**Hand-over after the customer visit: flat two-axis gantry robot**

The customer builds small cells for gluing, dispensing and handling light parts. They need a flat, level two-axis gantry that moves a tool over a bench. We expect to sell about 500 a year. It is a cheap product in its class, so cost weighs heavily.

**Work**
- The programmed field is 300 x 300 mm. A purge cup and part trays lie beside it, so the tool must reach at least 380 x 500 mm.
- Payload is 8 kg. Tools hang over the carriage's side, with the centre of gravity up to 50 mm from its middle.
- Top speed is 1.5 m/s. Beads are laid at about 0.3 m/s.
- Repeatability is ±0.3 mm.

**Room and mass**
- Everything that moves or stands must stay within 1,050 x 850 mm, and 160 mm high, without tool and leads.
- One person lifts it into the cell: 12 kg at most.

**Surroundings**
- Indoors, with some dust, inside the customer's guard.
- No oil or grease anywhere, because it spoils the glue joints.
- Wearing parts are changed on site with hand tools.

**It must fit**
- The customer's control cabinet: 48 V, two stepper drivers of 4.2 A a phase with encoder inputs, and two 24 V home inputs. Motor and encoder leads end in M12 plugs, sensor leads in M8.
- The cabinet's approved motors: NEMA 23 flange, 47.14 mm hole square, 38.1 mm pilot, 8 mm shaft.
- Tool plates with four M6 screws on 127 x 60 mm.
- A frame of two bars, drilled for M4 screws from below at 160 mm pitch. We may set the bars' spacing.

**Our means**
We have a general machine shop and an assembly bench. Regular suppliers do sheet metal, castings, plastics, printed parts, profiles, turned parts, welding and coatings, and the usual catalogues supply motion parts.

---

## What 8 kg at the side of the carriage asks for

I design for 5 m/s², which stops a 0.3 m/s bead in 0.3² / (2 x 5) = 9 mm. For dry sliding I allow a friction coefficient of 0.3. The bridge with its tool carriage should weigh about 5 kg.

- **Along the base (X):** 13 kg x 5 + 0.3 x 128 N = 103 N.
- **Along the bridge (Y):** the load 50 mm off centre makes 4 Nm. On tracks 40 mm apart that adds or takes 50 N at each of four bearings, which carry 20 N each from the weight. Two are pressed down with 70 N and two are lifted with 30 N. The pull is 8.5 kg x 5 + 0.3 x 200 N = 103 N. Speeding up, the load also twists the carriage with 40 N x 50 mm. Over the 114 mm between bearings that is 18 N at each end and 11 N more friction, so 114 N in all.

The bearings must therefore hold against lift as well.

## Two driven sides from one driver

| Choice | Taken | Rejected, and why |
|---|---|---|
| Base | Two parallel axes under the bridge | One axis with a cantilever: 80 N at 500 mm is 40 Nm on one carriage, or 1,000 N across tracks 40 mm apart |
| Second side | Driven through a connecting shaft | Left to trail: 8 kg at the far end needs 40 N at 0.59 m, or 24 Nm. On bearings 114 mm apart that is 210 N at each end and 125 N of extra friction |
| X motors | One | Two would need a third driver |
| Drive | Toothed belt, 70 mm a turn | A ball screw of 20 mm lead would turn at 4,500 rpm for 1.5 m/s, and it wants grease |
| Guide | Plastic liners on hard-anodised tracks | Ball rails need grease |

One rail section serves all three axes. The base rails are 570 mm long and the cross rail 700. Less the 140 mm carriage, that leaves 430 x 560 mm between the end blocks. The base axes stand 627 mm apart, so the cross rail ends flush with the bridge plates.

The bridge plates are 16 mm thick. The Y motor and its plate then pass 5 mm above the X motor and its plate at the end of travel.

## Belt, motor and connecting shaft

A NEMA 23 motor with 1.7 Nm running and 2.0 Nm holding torque gives 1.7 x 2π / 0.07 = 153 N and 180 N on a 14-tooth AT5 pulley. A 20-tooth pulley would leave 107 N, less than the 114 N needed along Y. At 1.5 m/s the motor turns at 1,290 rpm. I expect about 0.8 Nm there, or 72 N.

The belt is 16 mm wide and set to 200 N. Even if one run loses the whole 180 N it stays taut. At rest each pulley loads its shaft with 400 N. At full pull, with the carriage close to the drive end, it is up to 580 N, or 290 N for each 6800 bearing. At a rating of about 1.4 kN that gives (1.4 / 0.29)³, some 110 million turns.

The connecting shaft is 14 mm aluminium, 483 mm long. If the right side takes all 2 Nm, it twists 2,000 x 483 / (26,000 x 3,770) = 0.01 rad, or 0.11 mm at the belt. Stress is under 4 MPa, so stiffness sets the diameter.

## A rail that hides the return belt

The rail is a box with two hollow 10 mm tracks on top. The upper belt run lies between the tracks and the return run passes inside the box. Three T-slots take M4 nuts for the frame, the switches and the user's fittings. With a second moment of area of about 46,000 mm⁴, 80 N at mid-span bends the cross rail 80 x 627³ / (48 x 69,000 x 46,000) = 0.13 mm.

Each carriage has four housings with open liners that wrap the track and hold it against lift. The left base carriage guides the bridge. The right one floats 0.2 mm each way, so rails slightly out of parallel do not bind it.

## End blocks that open round the pulley

Each block is two nylon halves that part in the belt's middle plane. Off the rail they pull apart by hand, and the belt is laid round the pulley. Both halves come from one mould. Four of the twelve are drilled for a shaft.

Nylon creeps under a screw, so steel sleeves carry the clamping force from washer to track: 3 kN on 23 mm², or 130 MPa. The motor bracket likewise bears on flanged brass inserts.

The motor stands on a spacer and a plate, placed by dowels, because the backlash-free jaw coupling allows only about 0.1 mm of offset.

## Tension under the carriage plate

Each belt end is squeezed over six teeth between a jaw and a clamp. A jack screw in a steel block pushes the clamp toward the carriage's middle. The belt pulls below the screw, so two guide pins keep the clamp level. The two clamps start 15 mm apart, which is the take-up.

## Materials and processes at 500 a year

| Pieces | Material | Process | What it asks of the shape |
|---|---|---|---|
| Rails | 6063-T6 | Extruded, sawn, tapped, hard anodised | Constant section |
| Toe clamps, belt clamps | 6063-T6 | Sawn from profile, drilled | Constant section |
| End block halves | PA6-GF30 | Moulded; fits bored or reamed | 0.5° draft, ribs |
| Bearing housings, belt jaws | Zinc | Die-cast, tapped | Draft; housing bore cored from both ends |
| Liners | Acetal | Moulded | Parting at the axis |
| Carriage, bridge and motor plates, spacers | 6061-T6 | Milled, anodised | Few set-ups |
| Pulleys | 6061-T6 | Sawn from toothed bar, turned | Rims rolled over bought flanges |
| Pulley shafts | Stainless 303 | Turned | Steps for pulley and bearings |
| Connecting shaft | 6061-T6 | Sawn, faced, hard anodised | Plain bar |
| Tension blocks | 11SMnPb30 | Sawn, drilled, tapped | Plain block |
| Switch holders | PA12 | Powder printed | Two shapes, 500 of each |

The 6,000 block halves, 6,000 housings and 6,000 liners a year justify tools. The holders do not.

Motors with encoders, couplings, belts, bearings, switches, sleeves and screws are bought.

## Leads and homing

The motors carry M12 sockets. One inductive switch for each axis looks up at a zinc housing across 0.7 mm, and its lead ends in an M8 plug. Cable chains differ from cell to cell, so the user fits one to spare M4 threads on the bridge plate and to the rail's side slot.

## Assembly and service

1. Close the blocks round pulleys and bearings, and snap the liners into the housings.
2. Slide nuts and housings onto the rail, draw the belt through, lay it round both pulleys and screw the blocks fast.
3. Clamp the belt, fit the carriage plate and set the tension. Add the motor spacers and home switches.
4. Bolt down the left axis, then add the connecting shaft and the right axis.
5. Fit the bridge plates and clamp the cross axis on its dowels.
6. Push the bridge against both drive blocks to square it, and tighten the shaft's couplings.
7. Fit the motors and home both axes.

With the carriage plate off, a new belt is drawn in taped to the old one. If that has torn, the blocks come off, and before a drive block its couplings, motor and spacer. For new liners the belt is slackened, the carriage plate and one block come off, and the housings slide off the rail. On the base axes the bridge has to come off first.

## Check against the brief

| Target | Verdict |
|---|---|
| Reach 380 x 500 mm | Met: 430 x 560, or 410 x 540 with 10 mm kept free at each end. A tool that hangs down between the bridge plates, 554 mm apart, may be at most 54 mm wide to cover the 500 mm |
| 8 kg, 50 mm off centre | Met at low speed, which includes beads at 0.3 m/s, or 257 rpm: up to 114 N needed, 153 N available on each axis |
| 1.5 m/s | Light loads: to be tested; within 410 mm, X needs 5.5 m/s² to reach it. With 8 kg: missed at 5 m/s², which needs 103 to 114 N where the motor gives 72 N. Each motor must give 114 x 0.07 / 2π = 1.27 Nm at 1,290 rpm and a reserve on top, as friction and mass are guesses. Whether a NEMA 23 can do that on the cabinet's 48 V and 4.2 A has to be settled with its supplier, and a heavier Y motor would ask more pull along X, more holding torque perhaps a tighter belt |
| ±0.3 mm | To be tested: a full step is 0.35 mm, so the drivers must microstep; the liners have 0.2 mm clearance on the track |
| 1,050 x 850 x 160 mm | Met: 913 x 749 x 141, with the Y motor at the end of travel |
| 12 kg | Estimated at 9.2 kg; to be weighed |
| No oil or grease anywhere | Guides and belts: met. Missed inside the ball bearings of pulleys and motors, which hold grease; all are the sealed kind, as open ones would let it out over the bench. Stepper motors come with greased bearings, so I ask the buyer: may grease stay where it is sealed in? Liner wear in dust is to be tested, but heat already speaks against plain acetal: 70 N on 26 x 10 mm at 1.5 m/s is 0.4 MPa·m/s, about four times what it usually bears dry. Before release the liners need a bearing plastic rated for the customer's duty |
| Hand-tool service | Met, but new liners and a torn belt are slow work |
| Cabinet, motors, tool plates | Met with the present motors: two of 4.2 A with encoders, NEMA 23 flange and 8 mm shaft, two 24 V switches, and four M6 threads on 127 x 60 mm; open for the stronger ones |
| Frame | Met: four M4 nuts under each rail at 160 mm pitch, for bars 627 mm apart, but the X motor hangs 9.5 mm below the rails, so the frame must end short of it or be packed up |
| Low cost | Not costed: prices at 500 a year, with the tools, have to be added up before release |

**Weak spots**
- The end blocks are stops for homing at 50 mm/s, not for a crash at top speed. The controller's limits must lie inside them. A crash stays open: it brings 13 x 1.5² / 2 = 15 J along X, and the buffers to take that aren't in the model yet.
- Rails and belts are open and rely on the customer's guard.
- The printed switch holders are clamped directly by their screws, which may get only 0.4 Nm. As PA12 creeps too, they need metal sleeves under the screw heads, still to be drawn.

**To the buyer**

The model below still has the weaker motors and plain acetal liners. We can't release it until we have motors that bring 8 kg to 1.5 m/s, liners rated for the duty, crash buffers, sleeves in the switch holders, the costs added up, and your answer about the grease.

design.py (build123d, millimetres) builds the pieces and their assembly, and ends with product, the parts list, where each made piece names the folder of its shop programs. Its other words: bodies: what moves as one, the first standing still; joins: how the copies of a body hold; joints: a tree, each at 0 in the pose drawn; stops: copies that meet at the end of a range; couples: gears, screws, belts and cables; cables: drawn only; order: each copy with the way it comes from, and how far; show: about six seconds of the product at work; stands: false if it is held, hung or bolted down; mounted: what a wall, door or bench holds; set: formed after fitting; carries: the load of its use; yearly: how many are made in a year; spec: the ratings, loads, sizes and flows of such a product; drives: what moves each axis; tools: tool points with their payload. Part 1 of 2:

FILE: design.py
"""Flat two-axis belt gantry: two base axes (X) on one connecting shaft carry a cross axis (Y)."""
import math

from build123d import *


# Layout. In an axis' own frame x runs along the rail from the drive end, y across it, z up from its underside.
BASE_RAIL, CROSS_RAIL = 570, 700
BRIDGE_AT, TOOL_AT = 5, -110  # where the carriages stand, from the middle of their rails
EDGE = 0.5  # edge break and lead-in
DRAFT = 0.5

# Threads: pitch, clearance hole
PITCH = {3: 0.5, 4: 0.7, 5: 0.8, 6: 1}
CLEAR = {3: 3.4, 4: 4.5, 5: 5.5, 6: 6.6}
DOWEL_D, DOWEL_L, DOWEL_DEPTH, DOWEL_PRESS, DOWEL_PLAY = 4, 10, 6, 0.02, 0.02  # ISO 2338
LEAD_IN = 0.3  # at the mouth of a small reamed hole

# Double rail: two hollow round tracks on a box section
TRACK_D, TRACK_Y, TRACK_Z = 10, 20, 28
WEB_Z, NECK_Y, NECK_ANGLE, RAIL_WALL, RAIL_R = 24, 14.6, 30, 1.6, 0.4
SLOT_W, SLOT_LIP, SLOT_ROOM, SLOT_DEPTH, SLOT_Z = 5.2, 1.5, 8.4, 4.5, 7.5  # T-slots for the nuts of a 5 mm slot
SLOT_ROOF = 1.3  # over the bottom slot; it carries the belt's return run
SOCKET_Y, SOCKET_H = 16.7, 7.4  # the part of the chamber that takes the end block's tongues
TRACK_THREAD = 16  # M5 in each end of each track
NUT_L, NUT_W, NUT_T, NUT_NECK = 11.5, 8, 2.8, (5, 1.2)  # M4
FRAME_NUTS = (-240, -80, 80, 240)  # under each base rail, for the user's frame
SPARE_NUTS, SPARE_NUT_L, SPARE_NUT_PITCH, SPARE_NUTS_AT = 3, 22, 24, -112  # long nuts in a row in the cross rail's front slot, for the user's fittings

# Belt AT5, 16 wide, on pulleys of 14 teeth: 70 mm a turn
BELT_PITCH, BELT_W, TEETH = 5, 16, 14
TOOTH_H, TOOTH_TIP, TOOTH_FLANK, BELT_BACK, CORD = 1.2, 2.5, 25, 1.5, 0.6
FEED = BELT_PITCH * TEETH
PULLEY_R = FEED / (2 * math.pi) - CORD
TOOTH_ROOT = TOOTH_TIP + 2 * TOOTH_H * math.tan(math.radians(TOOTH_FLANK))
BACKLASH = 0.1
PULLEY_W, PULLEY_BORE = 16.8, 12  # between its flanges
FLANGE_D, FLANGE_FLAT_D, FLANGE_T, FLANGE_FLARE, FLANGE_PLAY = 26, 22, 0.5, 0.35, 0.04
RIM_D, RIM_BORE, RIM_LIP_D, RIM_LIP = 17, 15, 18.2, 0.3  # a rim on each end of the pulley is rolled over its flange

# Pulley shafts in bearings 6800
JOURNAL_D, BEARING_D, BEARING_W, BEARING_Y = 10, 19, 5, 9.5
INNER_RING_D, OUTER_RING_BORE = 12.9, 13.4
SEAT_PRESS, JOURNAL_PRESS, STUB_PLAY, END_PLAY = 0.03, 0.01, 0.02, 0.1
COLLAR_D, COLLAR_T = 14, 0.5

# End block: two like halves that meet in the belt's middle plane
BLOCK_L, BLOCK_W, BLOCK_H, BLOCK_R = 55, 74, 37, 1.2
AXLE_X, AXLE_Z = BLOCK_L / 2, BLOCK_H / 2
BLOCK_WALL, END_WALL, RIB = 2.5, 4, 2
END_PANEL = (17, 14, 1.5)  # sunk in the end face, across the seam
CHAMBER_Y, SHROUD_R, SHROUD_WALL, CORNER_L, CORNER_DEPTH = 14, 14, 1.7, 18, 13  # the chamber's wall runs close round the flanges
RING_D, RING_H, RECESS_D, RECESS_DEPTH, SHAFT_HOLE = 23.5, 4, 16, 0.4, 11
SEAT_FLOOR = BEARING_Y + BEARING_W + END_PLAY
WINDOW_Y, WINDOW_Z, WINDOW_RAMP = 9, AXLE_Z - SLOT_DEPTH - SLOT_ROOF, 8  # where the belt leaves; its sill is level with the shelf in the rail
PIN_X, PIN_Z, PIN_BOSS, PIN_L, PIN_DEPTH = 50, 13.3, 8, 20, 10.5  # each half has one pin pressed in, which slips into its twin
PIN_PRESS, PIN_PLAY, PIN_CORE = 0.03, 0.05, 3.5  # their holes are cored, then reamed
SLEEVE_D, SLEEVE_BORE, SLEEVE_L, SLEEVE_PLAY, SLEEVE_SQUEEZE = 8, 5.3, 45, 0.05, 0.04  # steel, from a rail screw's washer to the track's end
SLEEVE_Z, SLEEVE_CORE, WAIST_W, LOBE_W = TRACK_Z - AXLE_Z, 7.7, 5.5, 2.6
WASHER_D, WASHER_T, HEAD_ROOM = 10, 1, 10.4
HEAD_DEPTH = BLOCK_L - SLEEVE_L - SLEEVE_SQUEEZE
CELL_DEPTH, MIDDLE_CELL = 42, 11
BRACKET_Y, BRACKET_Z = 30.5, 11  # the motor bracket's screws
INSERT_D, INSERT_L, INSERT_HEAD, INSERT_HOLE = 6.4, 9.5, (8, 1), 11  # their flanged inserts M5
INSERT_TAPER = math.tan(math.radians(2 * DRAFT))
TONGUE_L, TONGUE_W, TONGUE_H, TONGUE_PLAY = 4, 5, 7, 0.25

# Carriage
PLATE_L, PLATE_W, PLATE_T = 140, 73, 8
TOOL_X, TOOL_Y = 63.5, 30  # tool face: four M6 threads on 127 x 60
HOUSING_L, HOUSING_PITCH, HOUSING_TOP, HOUSING_BOTTOM, HOUSING_IN, HOUSING_R = 26, 13, 9, 7.5, 7.8, 1
HOUSING_DRAFT, HOUSING_POCKET, HOUSING_POCKET_Y = 1, (4.4, 7, 13), 11  # the pocket in its underside
LIP_Y, LIP_Z = 1, 1.8  # the housing's mouth, from the track's centre
SEAT_D, SEAT_END_D, FLOAT = 12, 13, 0.2  # the right base axis' carriage floats by this much each way
SEAT_CORE, SEAT_DRAFT = 11.7, 1.5  # the seat is cast this small, then bored
FLOAT_MARK, FLOAT_MARK_D = (8, -3), 3  # a dimple tells a floating housing from a fixed one
KEY_W, KEY_L, KEY_H, KEY_Y, KEY_R = 4, 19, 1.2, 5, 1.2  # on each housing's top, across the rail
KEYWAY = (KEY_W + 0.08, KEY_L + 2, 1.6, 1.5)  # width, length, corner, depth; the housing stays free to settle sideways on its track
LINER_D, LINER_BORE, LINER_RIM_D, LINER_RIM = 11.95, 10.2, 12.8, 2
LINER_NOSE_D, LINER_RAMP = 11.7, 1.4  # each rim begins smaller than the seat
LINER_KEY, KEY_GROOVE = 1.4, 1.7  # a bead on its back keeps the liner from turning
LINER_MOUTH, LINER_LEAN, LINER_GROOVES, GROOVE_W, GROOVE_DEPTH = 82, 31, 7, 1, 0.3
HOUSING_X = TOOL_X - HOUSING_PITCH / 2
PLATE_Z = TRACK_Z + HOUSING_TOP
AXIS_H = PLATE_Z + PLATE_T
HOUSING_BORE, ANCHOR_BORE = (11, 4.3), (9.5, 3.7)  # counterbores for low heads
CENTRING_D, CENTRING_BORE, CENTRING_L, CENTRING_PLAY, CENTRING_DEPTH = 8, 6.4, 6, 0.02, 3.1  # sleeves round two corner screws
CENTRING_SPOTS = [(-TOOL_X, -TOOL_Y), (TOOL_X, TOOL_Y)]

# Belt clamps and tensioners under the plate
ANCHOR_X, ANCHOR_Y, ANCHOR_W, ANCHOR_T = 52.5, 8.5, 24, 7
ANCHOR_IN, ANCHOR_OUT = 13, 6  # the block's ends, from its screws
ANCHOR_SUNK, JACK_DROP = 1, 3  # the block's top lies so far above the plate's underside, and its jack screw so far below
ANCHOR_POCKET = (ANCHOR_IN + ANCHOR_OUT + 0.6, ANCHOR_W + 6, 3, ANCHOR_SUNK)
ANCHOR_POCKET_X = ANCHOR_X + (ANCHOR_OUT - ANCHOR_IN) / 2
JACK_L, JACK_THREAD = 25, 8
GUIDE_D, GUIDE_L, GUIDE_Y, GUIDE_DEPTH, GUIDE_HOLE = 3, 36, 4.5, 8, 3.2
GUIDE_ROOM = GUIDE_L - GUIDE_DEPTH + EDGE
GRIP_X, GRIP_TEETH, GRIP_W, GRIP_SCREW_X, GRIP_SCREW_Y = 22.5, 6, 28, 9, 11
GRIP_L = GRIP_TEETH * BELT_PITCH
JAW_FLOOR, JAW_CHANNEL, JAW_DRAFT, JAW_SQUEEZE = 2.7, 17, 2, 0.2
JAW_H = JAW_FLOOR + TOOTH_H + BELT_BACK - JAW_SQUEEZE
CLAMP_FLANGE, CLAMP_RIB, CLAMP_H = 3, 15, 6.3
BELT_TOP = AXLE_Z + PULLEY_R + BELT_BACK
JACK_Z = PLATE_Z - JACK_DROP

# Bridge plates and the toe clamps that hold the cross rail on them
BRIDGE_T, BRIDGE_BORE = 16, (11, 6.5)
BRIDGE_POCKET, BRIDGE_POCKET_R = (130, 42, 11), 6.5
BRIDGE_GRID = [(60, 17.5), (42, 17.5), (42, 0), (29, 13), (29, 0)]  # spare M4 threads, in each quarter
TOE_L, TOE_H, TOE_SCREW_Y, TOE_NOSE, TOE_NOSE_H, TOE_HEEL, TOE_RELIEF, TOE_PLAY = 20, 14, 29.5, 2.5, 4.5, 2, 0.5, 0.2
TOE_BORE = (9.5, 5.2)
TOE_X = (PLATE_W - TOE_L) / 2
SPAN = CROSS_RAIL - PLATE_W
BRIDGE_DOWEL = (10, 29)  # one in each bridge plate enters the cross rail's underside
RAIL_DOWELS = [(side * (SPAN / 2 + BRIDGE_DOWEL[1]), -side * BRIDGE_DOWEL[0]) for side in (-1, 1)]

# Stepper, NEMA 23: 47.14 hole square, 38.1 pilot, 8 shaft with a flat
MOTOR_W, MOTOR_R, STACK_CORNER = 56, 4, 6.5
CAP_L, STACK_L, REAR_L, COVER_T = 13, 38, 42, 3
MOTOR_L = CAP_L + STACK_L + REAR_L + COVER_T
MOTOR_HOLES, MOTOR_THREAD, PILOT_D, PILOT_H = 47.14, 11, 38.1, 1.6
MOTOR_SHAFT_D, MOTOR_SHAFT_L, MOTOR_FLAT = 8, 24, 0.5
SOCKET_X, SOCKET_AT, BOSS_D, BOSS_H, SOCKET_HOLE = 13.5, 82.5, 23, 2, 14
LABEL_L, LABEL_W, LABEL_AT = 36, 16, 33
YOKE_D, ROTOR_D, AIR_GAP, POLES, POLE_W, ROTOR_TEETH, MAGNET_T = 48, 32, 0.2, 8, 6, 50, 3
COIL_ROOM, MOTOR_BEARING = 6, (8, 12.5, 13.1, 22, 7)  # bearings 608
ENCODER_ROOM, ENCODER_AT, DISC_D, BOARD_D, LEAD_AT = 50, 66, 24, 34, 21
Z0 = MOTOR_W / 2 - AXLE_Z  # the base rails' undersides; the X motor reaches down to the floor

# Jaw couplings and the connecting shaft
COUPLING_D, COUPLING_L, HUB_L, JAW_L, SPIDER_D, SPIDER_LEG = 32, 35, 11, 12, 17, 4.4
HUB_SCREW_X, HUB_SEAT, HUB_SLIT = 11, 4, 1.2
COUPLING_AT, INNER_COUPLING_AT = 50, 46  # from the belt's middle plane; the second is inboard of the left block
LINK_D = 14
LINK_L = SPAN - COUPLING_AT - INNER_COUPLING_AT - 2 * (COUPLING_L - HUB_L)

# Motor bracket: a spacer bar on the block's end and a plate across it
SPACER_T, SPACER_THREAD, BRACKET_BORE = 16, 15, (10, 5.5)
MOTOR_PLATE_AT = COUPLING_AT + COUPLING_L + 1
MOTOR_PLATE_L, MOTOR_PLATE_T, PILOT_BORE = 72, 12, 38.15
SPACER_MID = AXLE_X + SPACER_T / 2
PLATE_DOWEL_D, PLATE_DOWEL_Y, PLATE_DOWEL_Z = 3, 15, 5  # in opposite corners of the spacer's end, outside the screws
SPACER_DOWELS = [(side * PLATE_DOWEL_Y, SPACER_T / 2 + side * PLATE_DOWEL_Z) for side in (-1, 1)]
PLATE_DOWELS = [(AXLE_X + z, -y) for y, z in SPACER_DOWELS]

# Home switches, their holders and leads. A switch looks up at the unbroken strip of a housing's underside; its gap is set at the slot screw.
SENSOR_L, SENSOR_W, SENSOR_H, SENSOR_HOLE_X, SENSOR_GAP, SENSOR_Y = 16, 8, 4.7, 4.5, 0.7, 25
SENSOR_EYE = SENSOR_L - SENSOR_HOLE_X - SENSOR_W / 2  # from its screw
HOLDER_D, HOLDER_H, HOLDER_WALL, HOLDER_BOSS, HOLDER_PAD, HOLDER_KEY = 16, 14, 2, 8.5, (7.5, 4.4), (5, 1.2)
TIE_W, TIE_T, TIE_HEAD, TIE_PLAY = 2.5, 1, (4.4, 3.5), 0.5  # a cable tie holds each lead down on its holder
LONG_HOLDER = (41, 35, 11, 4)  # length, then the places of the slot screw, the sensor's screw and the tie
SHORT_HOLDER = (24, 6, 12.5, 19.5)  # behind the left drive block
HOLDER_X = 0.5  # from the drive block
HOLDER_Z = TRACK_Z - HOUSING_BOTTOM - SENSOR_GAP - SENSOR_H - HOLDER_H
LEAD_D, PLUG_GRIP, PLUG_NUT, PLUG_COLLAR, TAG = 3, (10, 38), (11, 20), 2, (26, 26, 0.4)

BELOW = (Align.CENTER, Align.CENTER, Align.MAX)
ABOVE = (Align.CENTER, Align.CENTER, Align.MIN)


def corners(x, y):
    return [(-x, -y), (-x, y), (x, -y), (x, y)]


def bridge_grid():
    return sorted({spot for x, y in BRIDGE_GRID for spot in corners(x, y)})


def rims(part):
    """The outlines of a plate's top and bottom."""
    faces = part.faces().sort_by(Axis.Z)
    return faces[0].outer_wire().edges() + faces[-1].outer_wire().edges()


def blind_hole(d, depth, lead_in=0):
    """A drilled hole below z = 0 that ends in the drill's point."""
    point = d / 2 / math.tan(math.radians(70))
    mouth = [(d / 2, -lead_in), (d / 2 + lead_in, 0)] if lead_in else [(d / 2, 0)]
    with BuildPart(mode=Mode.PRIVATE) as hole:
        with BuildSketch(Plane.XZ):
            Polygon((0, 0), (0, -depth - point), (d / 2, -depth), *mouth, align=None)
        revolve(axis=Axis.Z)
    return hole.part


# ---------------------------------------------------------------- rails

def rail_section():
    neck = (TRACK_Y - TRACK_D / 2 * math.cos(math.radians(NECK_ANGLE)), TRACK_Z - TRACK_D / 2 * math.sin(math.radians(NECK_ANGLE)))
    side, shelf, ceiling = TRACK_Y - SLOT_DEPTH - RAIL_WALL, AXLE_Z - SOCKET_H / 2, AXLE_Z + SOCKET_H / 2
    hump, roof = SLOT_ROOM / 2 + RAIL_WALL, SLOT_DEPTH + SLOT_ROOF
    with BuildSketch() as section:
        Polygon((0, 0), (TRACK_Y, 0), (TRACK_Y, TRACK_Z), neck, (NECK_Y, WEB_Z), (0, WEB_Z), align=None)
        with Locations((TRACK_Y, TRACK_Z)):
            Circle(TRACK_D / 2)
        # the chamber of the belt's return run
        Polygon((0, roof), (hump, roof), (hump, RAIL_WALL), (side, RAIL_WALL), (side, shelf), (SOCKET_Y, shelf),
                (SOCKET_Y, ceiling), (0, ceiling), align=None, mode=Mode.SUBTRACT)
        mirror(about=Plane.YZ)
        with Locations(Location((0, 0)), Location((TRACK_Y, SLOT_Z), 90), Location((-TRACK_Y, SLOT_Z), -90)):
            Rectangle(SLOT_W, 2 * SLOT_DEPTH, mode=Mode.SUBTRACT)
            with Locations((0, (SLOT_LIP + SLOT_DEPTH) / 2)):
                Rectangle(SLOT_ROOM, SLOT_DEPTH - SLOT_LIP, mode=Mode.SUBTRACT)
        fillet([v for v in section.vertices() if v.Y < WEB_Z + 0.1], RAIL_R)
        with Locations((-TRACK_Y, TRACK_Z), (TRACK_Y, TRACK_Z)):
            Circle((5 - PITCH[5]) / 2, mode=Mode.SUBTRACT)
    return section.sketch


def rail(length):
    section = rail_section()
    with BuildPart() as part:
        extrude(Plane.YZ * section, length / 2, dir=(1, 0, 0), both=True)
        for end in (-1, 1):
            with Locations([(end * (length - TRACK_THREAD) / 2, y, TRACK_Z) for y in (-TRACK_Y, TRACK_Y)]):
                Cylinder(2.5, TRACK_THREAD, rotation=(0, 90, 0), mode=Mode.SUBTRACT)
    return part.part


def make_base_rail():
    return rail(BASE_RAIL)


def make_cross_rail():
    plain, hole = rail(CROSS_RAIL), (DOWEL_D + DOWEL_PLAY) / 2
    with BuildPart() as part:
        add(plain)
        with Locations([Location(spot, (180, 0, 0)) for spot in [(x, y, 0) for x, y in RAIL_DOWELS]]):
            CounterSinkHole(hole, hole + LEAD_IN, RAIL_WALL + 1, 90)
    return part.part


# ---------------------------------------------------------------- end blocks

SEAM = Plane((0, 0, 0), x_dir=(1, 0, 0), z_dir=(0, 1, 0))
RAIL_FACE = Plane((0, 0, 0), x_dir=(0, 1, 0), z_dir=(-1, 0, 0))
SLEEVE_SPOTS = [(TRACK_Y, -SLEEVE_Z), (TRACK_Y, SLEEVE_Z)]


def block_moulding():
    """Both kinds of half are cut from this moulding. The rail meets it at x = 0, its twin at y = 0; the pulley's axis lies at z = 0."""
    inside, solid_end = BLOCK_H - 2 * BLOCK_WALL, BLOCK_L - CELL_DEPTH
    with BuildPart() as part:
        with BuildSketch(RAIL_FACE):
            RectangleRounded(BLOCK_W, BLOCK_H, BLOCK_R)
        extrude(amount=BLOCK_L, taper=DRAFT)
        split(bisect_by=SEAM, keep=Keep.TOP)
        # pulley chamber: its round end turns a pushed belt about the pulley, and two ramps lead it to the window
        with BuildSketch(SEAM):
            wall = [(BLOCK_WALL, WINDOW_Z), (-EDGE, WINDOW_Z), (-WINDOW_RAMP, SHROUD_R), (-AXLE_X, SHROUD_R)]
            Polygon(*wall, *[(x, -z) for x, z in reversed(wall)], align=None)
            with Locations((-AXLE_X, 0)):
                Circle(SHROUD_R)
        extrude(amount=CHAMBER_Y, taper=DRAFT, mode=Mode.SUBTRACT)
        with BuildSketch():
            Polygon((0, WINDOW_Y), (0, CHAMBER_Y), (-BLOCK_WALL - 0.1, CHAMBER_Y), (-BLOCK_WALL, WINDOW_Y), align=None)
        extrude(amount=SHROUD_R, both=True)
        # the room behind that wall, with a boss for a pin in each far corner
        with BuildSketch(SEAM) as corner:
            with Locations((END_WALL - BLOCK_L, 0)):
                Rectangle(CORNER_L, inside, align=(Align.MIN, Align.CENTER))
            with Locations((-AXLE_X, 0)):
                Circle(SHROUD_R + SHROUD_WALL, mode=Mode.SUBTRACT)
            with Locations([(-PIN_X - PIN_BOSS / 2, side * (PIN_Z + PIN_BOSS / 2)) for side in (-1, 1)]):
                RectangleRounded(2 * PIN_BOSS, 2 * PIN_BOSS, PIN_BOSS / 2, mode=Mode.SUBTRACT)
            fillet(corner.vertices().group_by(Axis.X)[-1], EDGE)
        extrude(amount=CORNER_DEPTH, taper=DRAFT, mode=Mode.SUBTRACT)
        with Locations([Location((-PIN_X, 0, z), (90, 0, 0)) for z in (-PIN_Z, PIN_Z)]):
            CounterSinkHole(PIN_CORE / 2, DOWEL_D / 2 + LEAD_IN, PIN_DEPTH + 1, 90)
        # bearing seat: a ring on ribs
        floor = Plane((-AXLE_X, CHAMBER_Y, 0), x_dir=(1, 0, 0), z_dir=(0, -1, 0))
        for middle, size in (((AXLE_X - SHROUD_R - 1.5) / 2, (AXLE_X + SHROUD_R - EDGE, RIB)), (0, (RIB, 2 * SHROUD_R + 1))):
            with BuildSketch(floor):
                with Locations((middle, 0)):
                    Rectangle(*size)
            extrude(amount=RING_H - 1, taper=DRAFT)
        with BuildSketch(floor):
            Circle(RING_D / 2)
        extrude(amount=RING_H, taper=2 * DRAFT)
        with Locations(floor.offset(RING_H)):
            seat = SEAT_FLOOR - CHAMBER_Y + RING_H
            Cone(BEARING_D / 2 - 0.35, BEARING_D / 2 - 0.25, seat, align=BELOW, mode=Mode.SUBTRACT)
            Cone(BEARING_D / 2 - EDGE, BEARING_D / 2 + EDGE, 2 * EDGE, align=BELOW, mode=Mode.SUBTRACT)
            Hole(RECESS_D / 2, seat + RECESS_DEPTH)
        # cored from the rail's side: the two sleeve holes with a waist between them, a lobe on each side of the rib over each, and three cells
        with BuildSketch(RAIL_FACE):
            with Locations(SLEEVE_SPOTS):
                Circle(SLEEVE_CORE / 2)
        extrude(amount=CELL_DEPTH, taper=DRAFT, mode=Mode.SUBTRACT)
        with BuildSketch(RAIL_FACE):
            with Locations((TRACK_Y, 0)):
                with Locations(corners((RIB + LOBE_W) / 2, (inside / 2 + SLEEVE_Z) / 2)):
                    RectangleRounded(LOBE_W, inside / 2 - SLEEVE_Z, 0.9)
        extrude(amount=CELL_DEPTH, taper=DRAFT, mode=Mode.SUBTRACT)
        inner, outer = TRACK_Y + SLEEVE_D / 2 + RIB, BLOCK_W / 2 - BLOCK_WALL
        with BuildSketch(RAIL_FACE):
            with Locations((TRACK_Y, 0)):
                Rectangle(WAIST_W, 2 * SLEEVE_Z - RIB)
            with Locations([((inner + outer) / 2, side * (inside + MIDDLE_CELL + 2 * RIB) / 4) for side in (-1, 1)]):
                RectangleRounded(outer - inner, (inside - MIDDLE_CELL) / 2 - RIB, 1.5)
        extrude(amount=CELL_DEPTH, taper=DRAFT, mode=Mode.SUBTRACT)
        with BuildSketch(RAIL_FACE):
            with Locations(((inner + outer) / 2, 0)):
                RectangleRounded(outer - inner, MIDDLE_CELL, 1.5)
        extrude(amount=BLOCK_L - END_WALL, taper=DRAFT, mode=Mode.SUBTRACT)
        # the end face: its panel, and holes for the rail screws, the bracket's inserts and its dowel
        with BuildSketch(RAIL_FACE.offset(BLOCK_L)):
            RectangleRounded(*END_PANEL[:2], 1.5)
        extrude(amount=-END_PANEL[2], taper=10, mode=Mode.SUBTRACT)
        with Locations(RAIL_FACE.offset(BLOCK_L)):
            with Locations(SLEEVE_SPOTS):
                Cone(SLEEVE_CORE / 2 - 0.5, SLEEVE_CORE / 2 - 0.3, solid_end, align=BELOW, mode=Mode.SUBTRACT)
                Cone(HEAD_ROOM / 2 - 0.4, HEAD_ROOM / 2 - 0.2, HEAD_DEPTH - EDGE, align=BELOW, mode=Mode.SUBTRACT)
            with Locations((BRACKET_Y, -BRACKET_Z), (BRACKET_Y, BRACKET_Z)):
                Cone(INSERT_D / 2 - INSERT_HOLE * INSERT_TAPER, INSERT_D / 2, INSERT_HOLE, align=BELOW, mode=Mode.SUBTRACT)
                Hole(INSERT_HEAD[0] / 2 + 0.05, INSERT_HEAD[1])
            with Locations((TRACK_Y, 0)):
                Cone(PIN_CORE / 2 - 0.1, PIN_CORE / 2 + 0.1, solid_end, align=BELOW, mode=Mode.SUBTRACT)
                Cone(DOWEL_D / 2 + LEAD_IN - 1, DOWEL_D / 2 + LEAD_IN, 1, align=BELOW, mode=Mode.SUBTRACT)
        # the tongue that enters the rail
        with BuildSketch(Plane.YZ):
            with Locations((SOCKET_Y - TONGUE_PLAY - TONGUE_W / 2, 0)):
                RectangleRounded(TONGUE_W, TONGUE_H, EDGE + 0.2)
        extrude(amount=TONGUE_L, taper=2 * DRAFT)
        chamfer(part.faces().sort_by(Axis.X)[-1].edges(), 0.4)
    return part.part


def block_half(shaft_hole):
    moulding = block_moulding()
    with BuildPart() as part:
        add(moulding)
        with Locations(Location((-AXLE_X, 0, 0), (90, 0, 0))):
            Hole(BEARING_D / 2, SEAT_FLOOR)
            if shaft_hole:
                Hole(SHAFT_HOLE / 2, BLOCK_W)
        for z, fit in ((PIN_Z, -PIN_PRESS), (-PIN_Z, PIN_PLAY)):
            with Locations(Location((-PIN_X, 0, z), (90, 0, 0))):
                Hole((DOWEL_D + fit) / 2, PIN_DEPTH)
        with Locations(RAIL_FACE.offset(BLOCK_L)):
            with Locations(SLEEVE_SPOTS):
                CounterBoreHole((SLEEVE_D + SLEEVE_PLAY) / 2, HEAD_ROOM / 2, HEAD_DEPTH, BLOCK_L)
            with Locations((TRACK_Y, 0)):
                Hole((DOWEL_D + DOWEL_PLAY) / 2, DOWEL_DEPTH)
    return part.part


def make_closed_half():
    return block_half(False)


def make_open_half():
    return block_half(True)


# ---------------------------------------------------------------- pulleys and shafts

def pulley_section():
    flare = math.tan(math.radians(TOOTH_FLANK))
    bottom, half, depth = PULLEY_R - TOOTH_H - BACKLASH / 2, (TOOTH_TIP + BACKLASH) / 2, 2 * TOOTH_H
    with BuildSketch() as section:
        Circle(PULLEY_R)
        with PolarLocations(bottom, TEETH, start_angle=90):
            Polygon((0, half), (0, -half), (depth, -half - depth * flare), (depth, half + depth * flare), align=None, mode=Mode.SUBTRACT)
    return section.sketch


def pulley(rolled):
    """Before its rims are rolled over the flanges, they stand straight."""
    section, face = pulley_section(), PULLEY_W / 2
    inner, outer, lip, seat = RIM_BORE / 2, RIM_D / 2, RIM_LIP_D / 2, face + FLANGE_T
    end = [(lip, seat), (lip, seat + RIM_LIP), (inner, seat + RIM_LIP)] if rolled else [(outer, face + RIM_STANDING), (inner, face + RIM_STANDING)]
    with BuildPart() as part:
        extrude(section, face, both=True)
        Hole(PULLEY_BORE / 2)
        chamfer([e for e in part.edges().filter_by(GeomType.CIRCLE) if e.radius < PULLEY_BORE / 2 + 0.1], EDGE)
        with BuildSketch(Plane.XZ):
            Polygon((inner, face), (outer, face), (outer, seat), *end, align=None)
            mirror(about=Plane.XZ)
        revolve(axis=Axis.Z)
    return part.part


RIM_STANDING = FLANGE_T + RIM_LIP * (RIM_LIP_D ** 2 - RIM_BORE ** 2) / (RIM_D ** 2 - RIM_BORE ** 2)


def make_pulley():
    return pulley(rolled=True)


def make_pulley_flange():
    """Lies on the pulley's end at z = 0; its edge flares away from the belt."""
    inside = [((RIM_D + FLANGE_PLAY) / 2, 0), (FLANGE_FLAT_D / 2, 0), (FLANGE_D / 2, FLANGE_FLARE)]
    with BuildPart() as part:
        with BuildSketch(Plane.XZ):
            Polygon(*inside, *[(r, z + FLANGE_T) for r, z in reversed(inside)], align=None)
        revolve(axis=Axis.Z)
    return part.part


def pulley_shaft(back, front):
    """Runs from z = -back to z = front. The pulley is pressed on its knurled seat, up to the collar; the knurl is drawn plain, simplified.
    Beyond its journal, an end that takes a coupling is a little thinner, so that the bearing slips over it."""
    with BuildPart() as part:
        with Locations((0, 0, -back)):
            Cylinder((JOURNAL_D - STUB_PLAY) / 2, back + front, align=ABOVE)
        Cylinder((JOURNAL_D + JOURNAL_PRESS) / 2, 2 * STUB)
        ends = part.faces().sort_by(Axis.Z)
        chamfer(ends[0].edges() + ends[-1].edges(), EDGE)
        Cylinder((PULLEY_BORE + SEAT_PRESS) / 2, 2 * BEARING_Y)
        chamfer(part.edges().filter_by_position(Axis.Z, BEARING_Y, BEARING_Y).sort_by(SortBy.RADIUS)[-1], 0.3)
        with Locations((0, 0, -PULLEY_W / 2)):
            Cylinder(COLLAR_D / 2, COLLAR_T, align=BELOW)
    return part.part


STUB = BEARING_Y + BEARING_W
IDLER_ENDS, DRIVE_ENDS, THROUGH_ENDS = (STUB, STUB), (STUB, COUPLING_AT + HUB_L), (INNER_COUPLING_AT + HUB_L, COUPLING_AT + HUB_L)


def make_idler_axle():
    return pulley_shaft(*IDLER_ENDS)


def make_drive_shaft():
    return pulley_shaft(*DRIVE_ENDS)


def make_through_shaft():
    return pulley_shaft(*THROUGH_ENDS)


def make_connecting_shaft():
    with BuildPart() as part:
        Cylinder(LINK_D / 2, LINK_L, align=ABOVE)
        chamfer(part.edges().filter_by(GeomType.CIRCLE), 2 * EDGE)
    return part.part


# ---------------------------------------------------------------- carriages

ANCHOR_POCKETS, KEYWAYS = [(-ANCHOR_POCKET_X, 0), (ANCHOR_POCKET_X, 0)], corners(HOUSING_X, TRACK_Y + KEY_Y)


def make_carriage_plate():
    with BuildPart() as part:
        Box(PLATE_L, PLATE_W, PLATE_T, align=ABOVE)
        chamfer(rims(part), EDGE)
        with Locations((0, 0, PLATE_T)):
            with Locations(corners(TOOL_X, TOOL_Y)):
                Hole(CLEAR[6] / 2)
            with Locations(corners(TOOL_X - HOUSING_PITCH, TOOL_Y)):
                CounterBoreHole(CLEAR[6] / 2, HOUSING_BORE[0] / 2, HOUSING_BORE[1])
            with Locations(corners(ANCHOR_X, ANCHOR_Y)):
                CounterBoreHole(CLEAR[5] / 2, ANCHOR_BORE[0] / 2, ANCHOR_BORE[1])
            with Locations(CENTRING_SPOTS):
                CounterSinkHole(CENTRING_D / 2, CENTRING_D / 2 + LEAD_IN, CENTRING_DEPTH, 90)
        # underside: a pocket for each tension block and a keyway for each housing
        for spots, (width, length, corner, depth) in ((ANCHOR_POCKETS, ANCHOR_POCKET), (KEYWAYS, KEYWAY)):
            with BuildSketch():
                with Locations(spots):
                    RectangleRounded(width, length, corner)
            extrude(amount=depth, mode=Mode.SUBTRACT)
    return part.part


HOUSING_HOLES = [(side * HOUSING_PITCH / 2, TOOL_Y - TRACK_Y) for side in (-1, 1)]


def housing_casting():
    """Fixed and floating housings are cut from this casting. The track's axis is x; +y points away from the belt. The die parts at the track's centre."""
    outside, cores = PLATE_W / 2 - TRACK_Y, housing_cores()
    with BuildPart() as part:
        for up, height in ((1, HOUSING_TOP), (-1, HOUSING_BOTTOM)):
            with BuildSketch(Plane((0, (outside - HOUSING_IN) / 2, 0), x_dir=(1, 0, 0), z_dir=(0, 0, up))):
                RectangleRounded(HOUSING_L, outside + HOUSING_IN, HOUSING_R)
            extrude(amount=height, taper=HOUSING_DRAFT)
        with BuildSketch(Plane.XY.offset(HOUSING_TOP)):
            with Locations((0, KEY_Y)):
                RectangleRounded(KEY_W, KEY_L, KEY_R)
        extrude(amount=KEY_H, taper=3 * HOUSING_DRAFT)
        chamfer(part.faces().sort_by(Axis.Z)[-1].edges(), EDGE)
        with BuildSketch(Plane.XY.offset(-HOUSING_BOTTOM)):
            with Locations((0, LIP_Y - HOUSING_L)):
                Rectangle(2 * HOUSING_L, 2 * HOUSING_L)
        extrude(amount=HOUSING_BOTTOM - LIP_Z, taper=2 * HOUSING_DRAFT, mode=Mode.SUBTRACT)
        with BuildSketch(Plane.XY.offset(-HOUSING_BOTTOM)):
            with Locations((0, HOUSING_POCKET_Y)):
                RectangleRounded(*HOUSING_POCKET[:2], 1.5)
        extrude(amount=HOUSING_POCKET[2], taper=2 * HOUSING_DRAFT, mode=Mode.SUBTRACT)
        with Locations(HOUSING_HOLES):
            Cone(2.05, 2.3, HOUSING_TOP, align=ABOVE, mode=Mode.SUBTRACT)
            Cone(2.3, 2.05, HOUSING_BOTTOM, align=BELOW, mode=Mode.SUBTRACT)
        add(cores, mode=Mode.SUBTRACT)
    return part.part


def housing_cores():
    """What the slides form from both ends: the seat, the groove for the liner's key and the room for its rim, these two with the float."""
    lean, spread = math.radians(LINER_LEAN), HOUSING_L * math.tan(math.radians(SEAT_DRAFT))
    end = Plane.YZ.offset(-HOUSING_L / 2)
    with BuildPart(mode=Mode.PRIVATE) as cores:
        with BuildSketch(end):
            Circle(SEAT_CORE / 2)
        extrude(amount=HOUSING_L / 2, taper=SEAT_DRAFT)
        with BuildSketch(end):
            with Locations((LINER_D / 2 * math.sin(lean), LINER_D / 2 * math.cos(lean))):
                SlotCenterToCenter(2 * FLOAT, KEY_GROOVE + spread)
        extrude(amount=HOUSING_L / 2, taper=SEAT_DRAFT)
        with BuildSketch(end):
            SlotCenterToCenter(2 * FLOAT, SEAT_END_D + 0.1)
        extrude(amount=LINER_RIM + 0.1, taper=SEAT_DRAFT)
        mirror(about=Plane.YZ)
    return cores.part


def bearing_housing(play):
    """The seat is bored, and for a floating housing widened across the rail by the play each way."""
    casting = housing_casting()
    with BuildPart() as part:
        add(casting)
        with BuildSketch(Plane.YZ):
            SlotCenterToCenter(2 * play, SEAT_D) if play else Circle(SEAT_D / 2)
        extrude(amount=HOUSING_L, both=True, mode=Mode.SUBTRACT)
        with Locations(HOUSING_HOLES):
            Hole(3)
        if play:
            with Locations((*FLOAT_MARK, HOUSING_TOP)):
                Cone(0, FLOAT_MARK_D / 2, FLOAT_MARK_D / 2, align=BELOW, mode=Mode.SUBTRACT)
    return part.part


def make_bearing_housing():
    return bearing_housing(0)


def make_floating_housing():
    return bearing_housing(FLOAT)


def make_liner():
    """An open sleeve along x with its mouth downward, dirt grooves inside, and a rim at each end that snaps into the housing."""
    half, rim = HOUSING_L / 2, LINER_RIM_D / 2
    step = (360 - LINER_MOUTH) / (LINER_GROOVES + 1)
    mouth = LINER_RIM_D * math.tan(math.radians(LINER_MOUTH / 2))
    with BuildPart() as part:
        with BuildSketch():
            Polygon((0, LINER_BORE / 2), (half - 0.3, LINER_BORE / 2), (half, LINER_BORE / 2 + 0.3), (half, LINER_NOSE_D / 2), (half - LINER_RAMP, rim),
                    (half - LINER_RIM, rim), (half - LINER_RIM, LINER_D / 2), (0, LINER_D / 2), align=None)
            mirror(about=Plane.YZ)
        revolve(axis=Axis.X)
        with Locations((0, 0, LINER_D / 2)):
            Cylinder(LINER_KEY / 2, HOUSING_L - 2 * EDGE, rotation=(0, 90, 0))
        with BuildSketch(Plane.YZ):
            Polygon((0, 0), (-mouth, -LINER_RIM_D), (mouth, -LINER_RIM_D), align=None)
            with PolarLocations(LINER_BORE / 2 + GROOVE_DEPTH - GROOVE_W / 2 - 0.05, LINER_GROOVES, LINER_MOUTH / 2 - 90 + step, step * LINER_GROOVES):
                Circle(GROOVE_W / 2)
        extrude(amount=HOUSING_L, both=True, mode=Mode.SUBTRACT)
    return part.part


def make_tension_block():
    """Fast in its pocket under the plate. Its jack screw pushes a belt clamp toward the carriage's middle; the belt pulls lower down, so two pins keep the clamp level."""
    pin_hole = blind_hole(GUIDE_D - DOWEL_PRESS, GUIDE_DEPTH + 1, LEAD_IN)
    with BuildPart() as part:
        with Locations((-ANCHOR_IN, 0, JACK_DROP + ANCHOR_SUNK)):
            Box(ANCHOR_IN + ANCHOR_OUT, ANCHOR_W, ANCHOR_T, align=(Align.MIN, Align.CENTER, Align.MAX))
        with Locations((0, -ANCHOR_Y), (0, ANCHOR_Y)):
            Hole(2.5)
        with Locations(Plane((-ANCHOR_IN, 0, 0), x_dir=(0, 1, 0), z_dir=(-1, 0, 0))):
            Hole(1.5)
            add(blind_hole(CLEAR[3], ANCHOR_IN + ANCHOR_OUT - JACK_THREAD), mode=Mode.SUBTRACT)
            with Locations((-GUIDE_Y, 0), (GUIDE_Y, 0)):
                add(pin_hole, mode=Mode.SUBTRACT)
    return part.part


def belt_clamp_section():
    with BuildSketch() as section:
        Rectangle(GRIP_W, CLAMP_FLANGE, align=(Align.CENTER, Align.MIN))
        Rectangle(CLAMP_RIB, CLAMP_H, align=(Align.CENTER, Align.MIN))
        fillet(section.vertices(), RAIL_R)
    return section.sketch


def make_belt_clamp():
    """Lies on the belt's back and slides on the two guide pins; the jack screw bears on its end between them."""
    section, guide_hole = belt_clamp_section(), blind_hole(GUIDE_HOLE, GUIDE_ROOM, LEAD_IN)
    with BuildPart() as part:
        extrude(Plane.YZ * section, GRIP_L / 2, both=True)
        with Locations(corners(GRIP_SCREW_X, GRIP_SCREW_Y)):
            Hole(CLEAR[3] / 2)
        with Locations(Plane.YZ.offset(GRIP_L / 2)):
            with Locations([(y, JACK_Z - BELT_TOP) for y in (-GUIDE_Y, GUIDE_Y)]):
                add(guide_hole, mode=Mode.SUBTRACT)
    return part.part


def make_belt_jaw():
    """A toothed channel that takes six teeth of the belt's end and squeezes it; its rims' tops are z = 0."""
    floor, wide, narrow = JAW_FLOOR - JAW_H, BELT_PITCH - TOOTH_TIP - BACKLASH, BELT_PITCH - TOOTH_ROOT - BACKLASH
    with BuildPart() as part:
        with BuildSketch(Plane.XY.offset(-JAW_H)):
            RectangleRounded(GRIP_L, GRIP_W, 1.5)
        extrude(amount=JAW_H, taper=JAW_DRAFT / 2)
        with BuildSketch(Plane.YZ) as channel:
            lean = floor * math.tan(math.radians(JAW_DRAFT))
            Polygon((-JAW_CHANNEL / 2, 0), (-JAW_CHANNEL / 2 - lean, floor), (JAW_CHANNEL / 2 + lean, floor), (JAW_CHANNEL / 2, 0), align=None)
            fillet(channel.vertices().group_by(Axis.Y)[0], RAIL_R)
        extrude(amount=GRIP_L, both=True, mode=Mode.SUBTRACT)
        with BuildSketch(Plane.XZ):
            with Locations((0, floor)):
                with GridLocations(BELT_PITCH, 0, GRIP_TEETH, 1):
                    Polygon((-wide / 2, 0), (wide / 2, 0), (narrow / 2, TOOTH_H), (-narrow / 2, TOOTH_H), align=None)
        extrude(amount=JAW_CHANNEL / 2 + EDGE, both=True)
        with Locations(corners(GRIP_SCREW_X, GRIP_SCREW_Y)):
            Hole(1.5)
    return part.part


# ---------------------------------------------------------------- bridge

def make_bridge_plate():
    dowel_hole = blind_hole(DOWEL_D - DOWEL_PRESS, DOWEL_DEPTH + 2, LEAD_IN)
    with BuildPart() as part:
        Box(PLATE_L, PLATE_W, BRIDGE_T, align=ABOVE)
        chamfer(rims(part), EDGE)
        with BuildSketch():
            RectangleRounded(*BRIDGE_POCKET[:2], BRIDGE_POCKET_R)
        extrude(amount=BRIDGE_POCKET[2], mode=Mode.SUBTRACT)
        with Locations((0, 0, BRIDGE_T)):
            with Locations(corners(TOOL_X, TOOL_Y)):
                CounterBoreHole(CLEAR[6] / 2, BRIDGE_BORE[0] / 2, BRIDGE_BORE[1])
            with Locations(corners(TOE_SCREW_Y, TOE_X)):
                Hole(2.5)
            with Locations(bridge_grid()):
                Cylinder(2, BRIDGE_T - BRIDGE_POCKET[2], align=BELOW, mode=Mode.SUBTRACT)
            with Locations(BRIDGE_DOWEL):
                add(dowel_hole, mode=Mode.SUBTRACT)
        with Locations([Location((x, y, 0), (180, 0, 0)) for x, y in CENTRING_SPOTS]):
            CounterSinkHole(CENTRING_D / 2, CENTRING_D / 2 + LEAD_IN, CENTRING_DEPTH, 90)
    return part.part


def toe_clamp_section():
    """Drawn about the rail's middle: the nose bears on the lower lip of the side slot, the heel on the bridge plate."""
    face, back, lip = TRACK_Y + TOE_PLAY, PLATE_W / 2, SLOT_Z - SLOT_W / 2
    nose = TRACK_Y - TOE_NOSE
    with BuildSketch() as section:
        Polygon((face, TOE_RELIEF), (back - TOE_HEEL - 2 * TOE_RELIEF, TOE_RELIEF), (back - TOE_HEEL, 0), (back, 0), (back, TOE_H), (face, TOE_H),
                (face, lip + TOE_NOSE_H), (nose, lip + TOE_NOSE_H), (nose, lip), (face, lip), align=None)
        fillet(section.vertices(), RAIL_R)
    return section.sketch


def make_toe_clamp():
    section = toe_clamp_section()
    with BuildPart() as part:
        extrude(Plane.YZ * section, TOE_L / 2, both=True)
        with Locations((0, TOE_SCREW_Y, TOE_H)):
            CounterBoreHole(CLEAR[5] / 2, TOE_BORE[0] / 2, TOE_BORE[1])
    return part.part


# ---------------------------------------------------------------- motor brackets

def make_motor_spacer():
    """Lies on the drive block's end face at z = 0; x runs from the belt's middle plane toward the motor."""
    dowel_hole, small_dowel_hole = (blind_hole(d - DOWEL_PRESS, DOWEL_DEPTH + 2, LEAD_IN) for d in (DOWEL_D, PLATE_DOWEL_D))
    pilot_hole = blind_hole(5 - PITCH[5], SPACER_THREAD + 3)
    with BuildPart() as part:
        with Locations((-BLOCK_W / 2, 0, 0)):
            Box(BLOCK_W / 2 + MOTOR_PLATE_AT, BLOCK_H, SPACER_T, align=(Align.MIN, Align.CENTER, Align.MIN))
        chamfer(rims(part), EDGE)
        with Locations([(x, y, SPACER_T) for x, y in corners(BRACKET_Y, BRACKET_Z)]):
            CounterBoreHole(CLEAR[5] / 2, BRACKET_BORE[0] / 2, BRACKET_BORE[1])
        with Locations([Location((x, 0, 0), (180, 0, 0)) for x in (-TRACK_Y, TRACK_Y)]):
            add(dowel_hole, mode=Mode.SUBTRACT)
        with Locations(Plane.YZ.offset(MOTOR_PLATE_AT)):
            with Locations([(y, SPACER_T / 2) for y in (-BRACKET_Z, BRACKET_Z)]):
                Hole(2.5, SPACER_THREAD)
                add(pilot_hole, mode=Mode.SUBTRACT)
            with Locations(SPACER_DOWELS):
                add(small_dowel_hole, mode=Mode.SUBTRACT)
    return part.part


def make_motor_plate():
    """The motor (NEMA 23) stands on its top, on the z axis; the spacer meets its underside."""
    dowel_hole = blind_hole(PLATE_DOWEL_D + DOWEL_PLAY, DOWEL_L - DOWEL_DEPTH + 1, LEAD_IN)
    with BuildPart() as part:
        with Locations((AXLE_X + SPACER_T, 0, 0)):
            Box(MOTOR_PLATE_L, MOTOR_W, MOTOR_PLATE_T, align=(Align.MAX, Align.CENTER, Align.MIN))
        chamfer(rims(part), EDGE)
        with Locations((0, 0, MOTOR_PLATE_T)):
            CounterSinkHole(PILOT_BORE / 2, PILOT_BORE / 2 + EDGE, counter_sink_angle=90)
            with Locations(corners(MOTOR_HOLES / 2, MOTOR_HOLES / 2)):
                Hole(CLEAR[4] / 2)
            with Locations((SPACER_MID, -BRACKET_Z), (SPACER_MID, BRACKET_Z)):
                CounterBoreHole(CLEAR[5] / 2, BRACKET_BORE[0] / 2, BRACKET_BORE[1])
        with Locations([Location((x, y, 0), (180, 0, 0)) for x, y in PLATE_DOWELS]):
            add(dowel_hole, mode=Mode.SUBTRACT)
    return part.part


# ---------------------------------------------------------------- switch holders

def switch_holder(length, screw_x, sensor_x, tie_x):
    """A shell, open toward the rail's side at y = 0, with two slots in its top for the lead's tie. A key at the end away from its screw enters the rail's slot."""
    back, slot = Plane.ZX, SLOT_Z - HOLDER_Z
    with BuildPart() as part:
        with BuildSketch(back):
            RectangleRounded(HOLDER_H, length, 1, align=(Align.MIN, Align.MIN))
        extrude(amount=HOLDER_D)
        with BuildSketch(back) as room:
            with Locations((HOLDER_H / 2, length / 2)):
                Rectangle(HOLDER_H - 2 * HOLDER_WALL, length - 2 * HOLDER_WALL)
            with Locations((0, screw_x)):
                Rectangle(2 * slot + HOLDER_BOSS - 1, HOLDER_BOSS, mode=Mode.SUBTRACT)
            with Locations((HOLDER_H, sensor_x)):
                Rectangle(2 * HOLDER_PAD[1], HOLDER_PAD[0], mode=Mode.SUBTRACT)
            fillet(room.vertices(), 0.7)
        extrude(amount=HOLDER_D - HOLDER_WALL, mode=Mode.SUBTRACT)
        with BuildSketch(Plane.XZ):
            with Locations((HOLDER_WALL / 2 if screw_x > length / 2 else length - HOLDER_WALL / 2, slot)):
                Rectangle(HOLDER_WALL - EDGE, HOLDER_KEY[0])
        extrude(amount=HOLDER_KEY[1], taper=10)
        with BuildSketch(Plane.XY.offset(HOLDER_H)):
            with Locations([(tie_x, SENSOR_Y - TRACK_Y + side * (LEAD_D + TIE_T + TIE_PLAY) / 2) for side in (-1, 1)]):
                Rectangle(TIE_W + TIE_PLAY, TIE_T + TIE_PLAY)
        extrude(amount=-HOLDER_WALL - 1, mode=Mode.SUBTRACT)
        with Locations(Location((screw_x, HOLDER_D, slot), (-90, 0, 0))):
            Hole(CLEAR[4] / 2)
        with Locations((sensor_x, SENSOR_Y - TRACK_Y, HOLDER_H)):
            Hole(2, HOLDER_PAD[1] + EDGE)  # takes a heat-set insert M3
    return part.part


def make_short_holder():
    return switch_holder(*SHORT_HOLDER)


def make_long_holder():
    return switch_holder(*LONG_HOLDER)


# ---------------------------------------------------------------- bought: belts, couplings, switches

def belt(rail_length):
    """Cut from the roll; its two ends meet under the carriage and are drawn joined."""
    centre = rail_length / 2 + AXLE_X
    tooth = [(-TOOTH_ROOT / 2, 0), (-TOOTH_TIP / 2, TOOTH_H), (TOOTH_TIP / 2, TOOTH_H), (TOOTH_ROOT / 2, 0)]
    half = [(-centre + k * BELT_PITCH + s, -PULLEY_R + h) for k in range(1, round(2 * centre / BELT_PITCH)) for s, h in tooth]
    for k in range(TEETH // 2 + 1):
        turn = math.radians(k * 360 / TEETH - 90)
        for s, h in tooth:
            r = PULLEY_R - h if h else math.sqrt((PULLEY_R + 0.02) ** 2 - s * s)
            s = s if h else s - math.copysign(BACKLASH, s)
            half.append((centre + r * math.cos(turn) - s * math.sin(turn), r * math.sin(turn) + s * math.cos(turn)))
    with BuildPart() as part:
        with BuildSketch(Plane.XZ):
            SlotCenterToCenter(2 * centre, 2 * (PULLEY_R + BELT_BACK))
            Polygon(*half, *[(-x, -z) for x, z in half], align=None, mode=Mode.SUBTRACT)
        extrude(amount=BELT_W / 2, both=True)
    return part.part


def belt_length(rail_length):
    """Once round, less the gap between the clamps, which is what the jack screws can take up."""
    return 2 * (rail_length + BLOCK_L) + FEED - (2 * GRIP_X - GRIP_L)


def make_base_belt():
    return belt(BASE_RAIL)


def make_cross_belt():
    return belt(CROSS_RAIL)


def make_coupling_hub(bore):
    """A slit clamping hub on z = 0 with three jaws."""
    with BuildPart() as part:
        Cylinder(COUPLING_D / 2, HUB_L, align=ABOVE)
        Hole(bore / 2)
        chamfer(part.faces().sort_by(Axis.Z)[0].edges(), EDGE)
        with BuildSketch(Plane.XY.offset(HUB_L)):
            with PolarLocations(0, 3):
                Polygon((SPIDER_LEG, 0), (SPIDER_LEG + COUPLING_D, -COUPLING_D * math.tan(math.pi / 6)),
                        (SPIDER_LEG + COUPLING_D, COUPLING_D * math.tan(math.pi / 6)), align=None)
            Circle(COUPLING_D / 2, mode=Mode.INTERSECT)
            Circle(SPIDER_D / 2, mode=Mode.SUBTRACT)
        extrude(amount=JAW_L)
        Box(COUPLING_D, HUB_SLIT, HUB_L, align=(Align.MAX, Align.CENTER, Align.MIN), mode=Mode.SUBTRACT)
        with Locations(Location((-HUB_SCREW_X, 0, HUB_L / 2), (-90, 0, 0))):
            Hole(1.5)
            Cylinder(CLEAR[3] / 2, HUB_SEAT, align=ABOVE, mode=Mode.SUBTRACT)
            with Locations((0, 0, HUB_SEAT)):
                Cylinder(3, COUPLING_D, align=ABOVE, mode=Mode.SUBTRACT)
    return part.part


def make_spider():
    with BuildPart() as part:
        with BuildSketch():
            Circle(SPIDER_D / 2 - 0.2)
            with PolarLocations(0, 3, start_angle=30):
                Rectangle(COUPLING_D - 1, SPIDER_LEG)
            Circle(SPIDER_D / 4, mode=Mode.SUBTRACT)
        extrude(amount=COUPLING_L / 2 - HUB_L - EDGE, both=True)
    return part.part


def make_sensor():
    """Flat inductive switch: it looks up at its -x end; the screw is on the z axis, the lead leaves toward +x."""
    with BuildPart() as part:
        with Locations((SENSOR_HOLE_X - SENSOR_L / 2, 0, 0)):
            Box(SENSOR_L, SENSOR_W, SENSOR_H, align=ABOVE)
        fillet(part.edges().filter_by(Axis.Z), 1)
        with Locations((0, 0, SENSOR_H)):
            CounterSinkHole(1.6, 3.36, counter_sink_angle=90)
            with Locations((-SENSOR_EYE, 0)):
                Hole(SENSOR_W / 2 - 1, 0.1)
    return part.part


def make_cable_tie():
    """Round a lead that lies along x on z = 0, and round the wall under it."""
    with BuildPart() as part:
        with BuildSketch(Plane.YZ):
            for grow, mode in ((TIE_T, Mode.ADD), (0, Mode.SUBTRACT)):
                with Locations((0, LEAD_D / 2)):
                    Circle(LEAD_D / 2 + grow, mode=mode)
                    Rectangle(LEAD_D + 2 * grow, LEAD_D / 2 + HOLDER_WALL + grow, align=(Align.CENTER, Align.MAX), mode=mode)
        extrude(amount=TIE_W / 2, both=True)
        with Locations((0, LEAD_D / 2, 0)):
            Box(TIE_HEAD[0], TIE_HEAD[1], TIE_HEAD[1], align=(Align.CENTER, Align.MIN, Align.MIN))
    return part.part

def make_plug_grip():
    """The moulded grip of an M8 plug; the lead enters at z = 0, and a collar at the far end keeps the nut on."""
    d, length = PLUG_GRIP
    tip = length + PLUG_NUT[1]
    with BuildPart() as part:
        with BuildSketch(Plane.XZ):
            Polygon((0, 0), (0.3 * d, 0), (0.4 * d, 0.3 * length), (d / 2, 0.4 * length), (d / 2, length), (0.3 * d, length),
                    (0.3 * d, tip - PLUG_COLLAR), (0.34 * d, tip - PLUG_COLLAR), (0.34 * d, tip), (0.22 * d, tip), (0.22 * d, tip - 5),
                    (0, tip - 5), align=None)
            with Locations([(d / 2, z) for z in (3, 6, 9)]):
                Rectangle(0.46 * d, 1, mode=Mode.SUBTRACT)
        revolve(axis=Axis.Z)
        with Locations((0, 0, tip - 5)):
            with PolarLocations(1.3, 3):
                Cylinder(0.5, 4.5, align=ABOVE)
    return part.part


def make_plug_nut():
    d, length = PLUG_NUT
    with BuildPart() as part:
        Cylinder(d / 2, length / 2, align=ABOVE)
        chamfer(part.edges().filter_by(GeomType.CIRCLE), EDGE)
        Cylinder(4, length - PLUG_COLLAR, align=ABOVE)  # thread M8 x 1
        Hole(0.3 * PLUG_GRIP[0])
    return part.part


def make_lead_tag():
    """A flag wrapped round the lead, which runs along z."""
    length, width, thick = TAG
    with BuildPart() as part:
        with BuildSketch():
            Circle(LEAD_D / 2 + thick)
            Rectangle(width, thick, align=(Align.MIN, Align.CENTER))
            Circle(LEAD_D / 2, mode=Mode.SUBTRACT)
        extrude(amount=length / 2, both=True)
    return part.part


# ---------------------------------------------------------------- bought: the stepper (front face at z = 0, sockets toward +y)

STACK_END = CAP_L + STACK_L


def make_motor_cap():
    with BuildPart() as part:
        with BuildSketch():
            RectangleRounded(MOTOR_W, MOTOR_W, MOTOR_R)
        extrude(amount=-CAP_L)
        Cylinder(PILOT_D / 2, PILOT_H, align=ABOVE)
        chamfer(part.faces().sort_by(Axis.Z)[-1].edges(), 0.3)
        with Locations(Location((0, 0, -CAP_L), (180, 0, 0))):
            CounterBoreHole(MOTOR_SHAFT_D / 2 + 3, YOKE_D / 2, COIL_ROOM)
            Hole(MOTOR_BEARING[3] / 2, COIL_ROOM + MOTOR_BEARING[4])
        with Locations(corners(MOTOR_HOLES / 2, MOTOR_HOLES / 2)):
            Hole(2, MOTOR_THREAD)
    return part.part


def make_motor_stator():
    bore = ROTOR_D / 2 + AIR_GAP
    with BuildPart() as part:
        with BuildSketch(Plane.XY.offset(-CAP_L)) as lamination:
            Rectangle(MOTOR_W, MOTOR_W)
            chamfer(lamination.vertices(), STACK_CORNER)
            Circle(YOKE_D / 2, mode=Mode.SUBTRACT)
            with PolarLocations(bore, POLES):
                Rectangle(YOKE_D / 2 - bore + 1, POLE_W, align=(Align.MIN, Align.CENTER))
                Rectangle(2, 10.5)
            Circle(bore, mode=Mode.SUBTRACT)
        extrude(amount=-STACK_L)
    return part.part


def make_motor_winding():
    """A coil round each pole, joined by a ring of links at the back."""
    inner, depth, thick = ROTOR_D / 2 + AIR_GAP + 1.2, 5.5, 3
    with BuildPart() as part:
        for k in range(POLES):
            with BuildSketch(Plane.YZ.rotated((0, 0, k * 360 / POLES)).offset(inner)):
                with Locations((0, -CAP_L - STACK_L / 2)):
                    RectangleRounded(POLE_W + 2 * thick, STACK_L + 2 * thick, thick)
                    Rectangle(POLE_W, STACK_L, mode=Mode.SUBTRACT)
            extrude(amount=depth)
        with BuildSketch(Plane.XY.offset(-STACK_END - thick + EDGE)):
            Circle(LEAD_AT + 1.5)
            Circle(LEAD_AT - 1.5, mode=Mode.SUBTRACT)
        extrude(amount=-1.5)
    return part.part


def make_motor_rear():
    """End shield and encoder housing, with a boss for each socket."""
    with BuildPart() as part:
        with BuildSketch(Plane.XY.offset(-STACK_END)):
            RectangleRounded(MOTOR_W, MOTOR_W, MOTOR_R)
        extrude(amount=-REAR_L)
        with Locations((0, 0, -STACK_END)):
            CounterBoreHole(MOTOR_SHAFT_D / 2 + 3, YOKE_D / 2, COIL_ROOM)
            Hole(MOTOR_BEARING[3] / 2, COIL_ROOM + MOTOR_BEARING[4])
            with Locations((-LEAD_AT, 0)):
                Hole(2.5)
        with BuildSketch(Plane.XY.offset(-ENCODER_AT)) as room:
            Rectangle(ENCODER_ROOM, ENCODER_ROOM)
            chamfer(room.vertices(), 5)
        extrude(amount=-REAR_L, mode=Mode.SUBTRACT)
        with Locations([Location((x, MOTOR_W / 2, -SOCKET_AT), (-90, 0, 0)) for x in (-SOCKET_X, SOCKET_X)]):
            Cone(BOSS_D / 2 - 1, BOSS_D / 2 - 1.5, BOSS_H, align=ABOVE)
            Hole(SOCKET_HOLE / 2, 8)
    return part.part


def make_motor_cover():
    with BuildPart() as part:
        with BuildSketch(Plane.XY.offset(-MOTOR_L)):
            RectangleRounded(MOTOR_W, MOTOR_W, MOTOR_R)
        extrude(amount=COVER_T)
        chamfer(rims(part), 0.3)
        with BuildSketch(Plane.XY.offset(-MOTOR_L)):  # the heads of its four screws
            with Locations(corners(MOTOR_HOLES / 2, MOTOR_HOLES / 2)):
                Circle(3)
                Circle(2.5, mode=Mode.SUBTRACT)
                RegularPolygon(1.2, 6)
        extrude(amount=1.5, mode=Mode.SUBTRACT)
    return part.part


def make_motor_rotor():
    """Two toothed cups, half a tooth apart, with the magnet between them; the encoder's disc sits on the tail."""
    middle, cup = -CAP_L - STACK_L / 2, (STACK_L - MAGNET_T) / 2
    with BuildPart() as part:
        with Locations((0, 0, MOTOR_SHAFT_L)):
            Cylinder(MOTOR_SHAFT_D / 2, MOTOR_SHAFT_L + ENCODER_AT + 8, align=BELOW)
            chamfer(part.edges().filter_by(GeomType.CIRCLE), EDGE)
            with Locations((MOTOR_SHAFT_D - MOTOR_FLAT, 0, 0)):
                Box(MOTOR_SHAFT_D, MOTOR_SHAFT_D, MOTOR_SHAFT_L - 5, align=BELOW, mode=Mode.SUBTRACT)
        with Locations((0, 0, middle)):
            Cylinder(MOTOR_BEARING[1] / 2 - 1, STACK_L + 2 * COIL_ROOM)
            Cylinder(ROTOR_D / 2 - 2, MAGNET_T)
        for side, turn in ((1, 0), (-1, 180 / ROTOR_TEETH)):
            with BuildSketch(Plane.XY.offset(middle + side * MAGNET_T / 2)):
                Circle(ROTOR_D / 2)
                with PolarLocations(ROTOR_D / 2, ROTOR_TEETH, turn):
                    Rectangle(1.4, 1.1, mode=Mode.SUBTRACT)
            extrude(amount=side * cup)
        with Locations((0, 0, -ENCODER_AT - 5)):
            Cylinder(DISC_D / 2, 0.8)
    return part.part
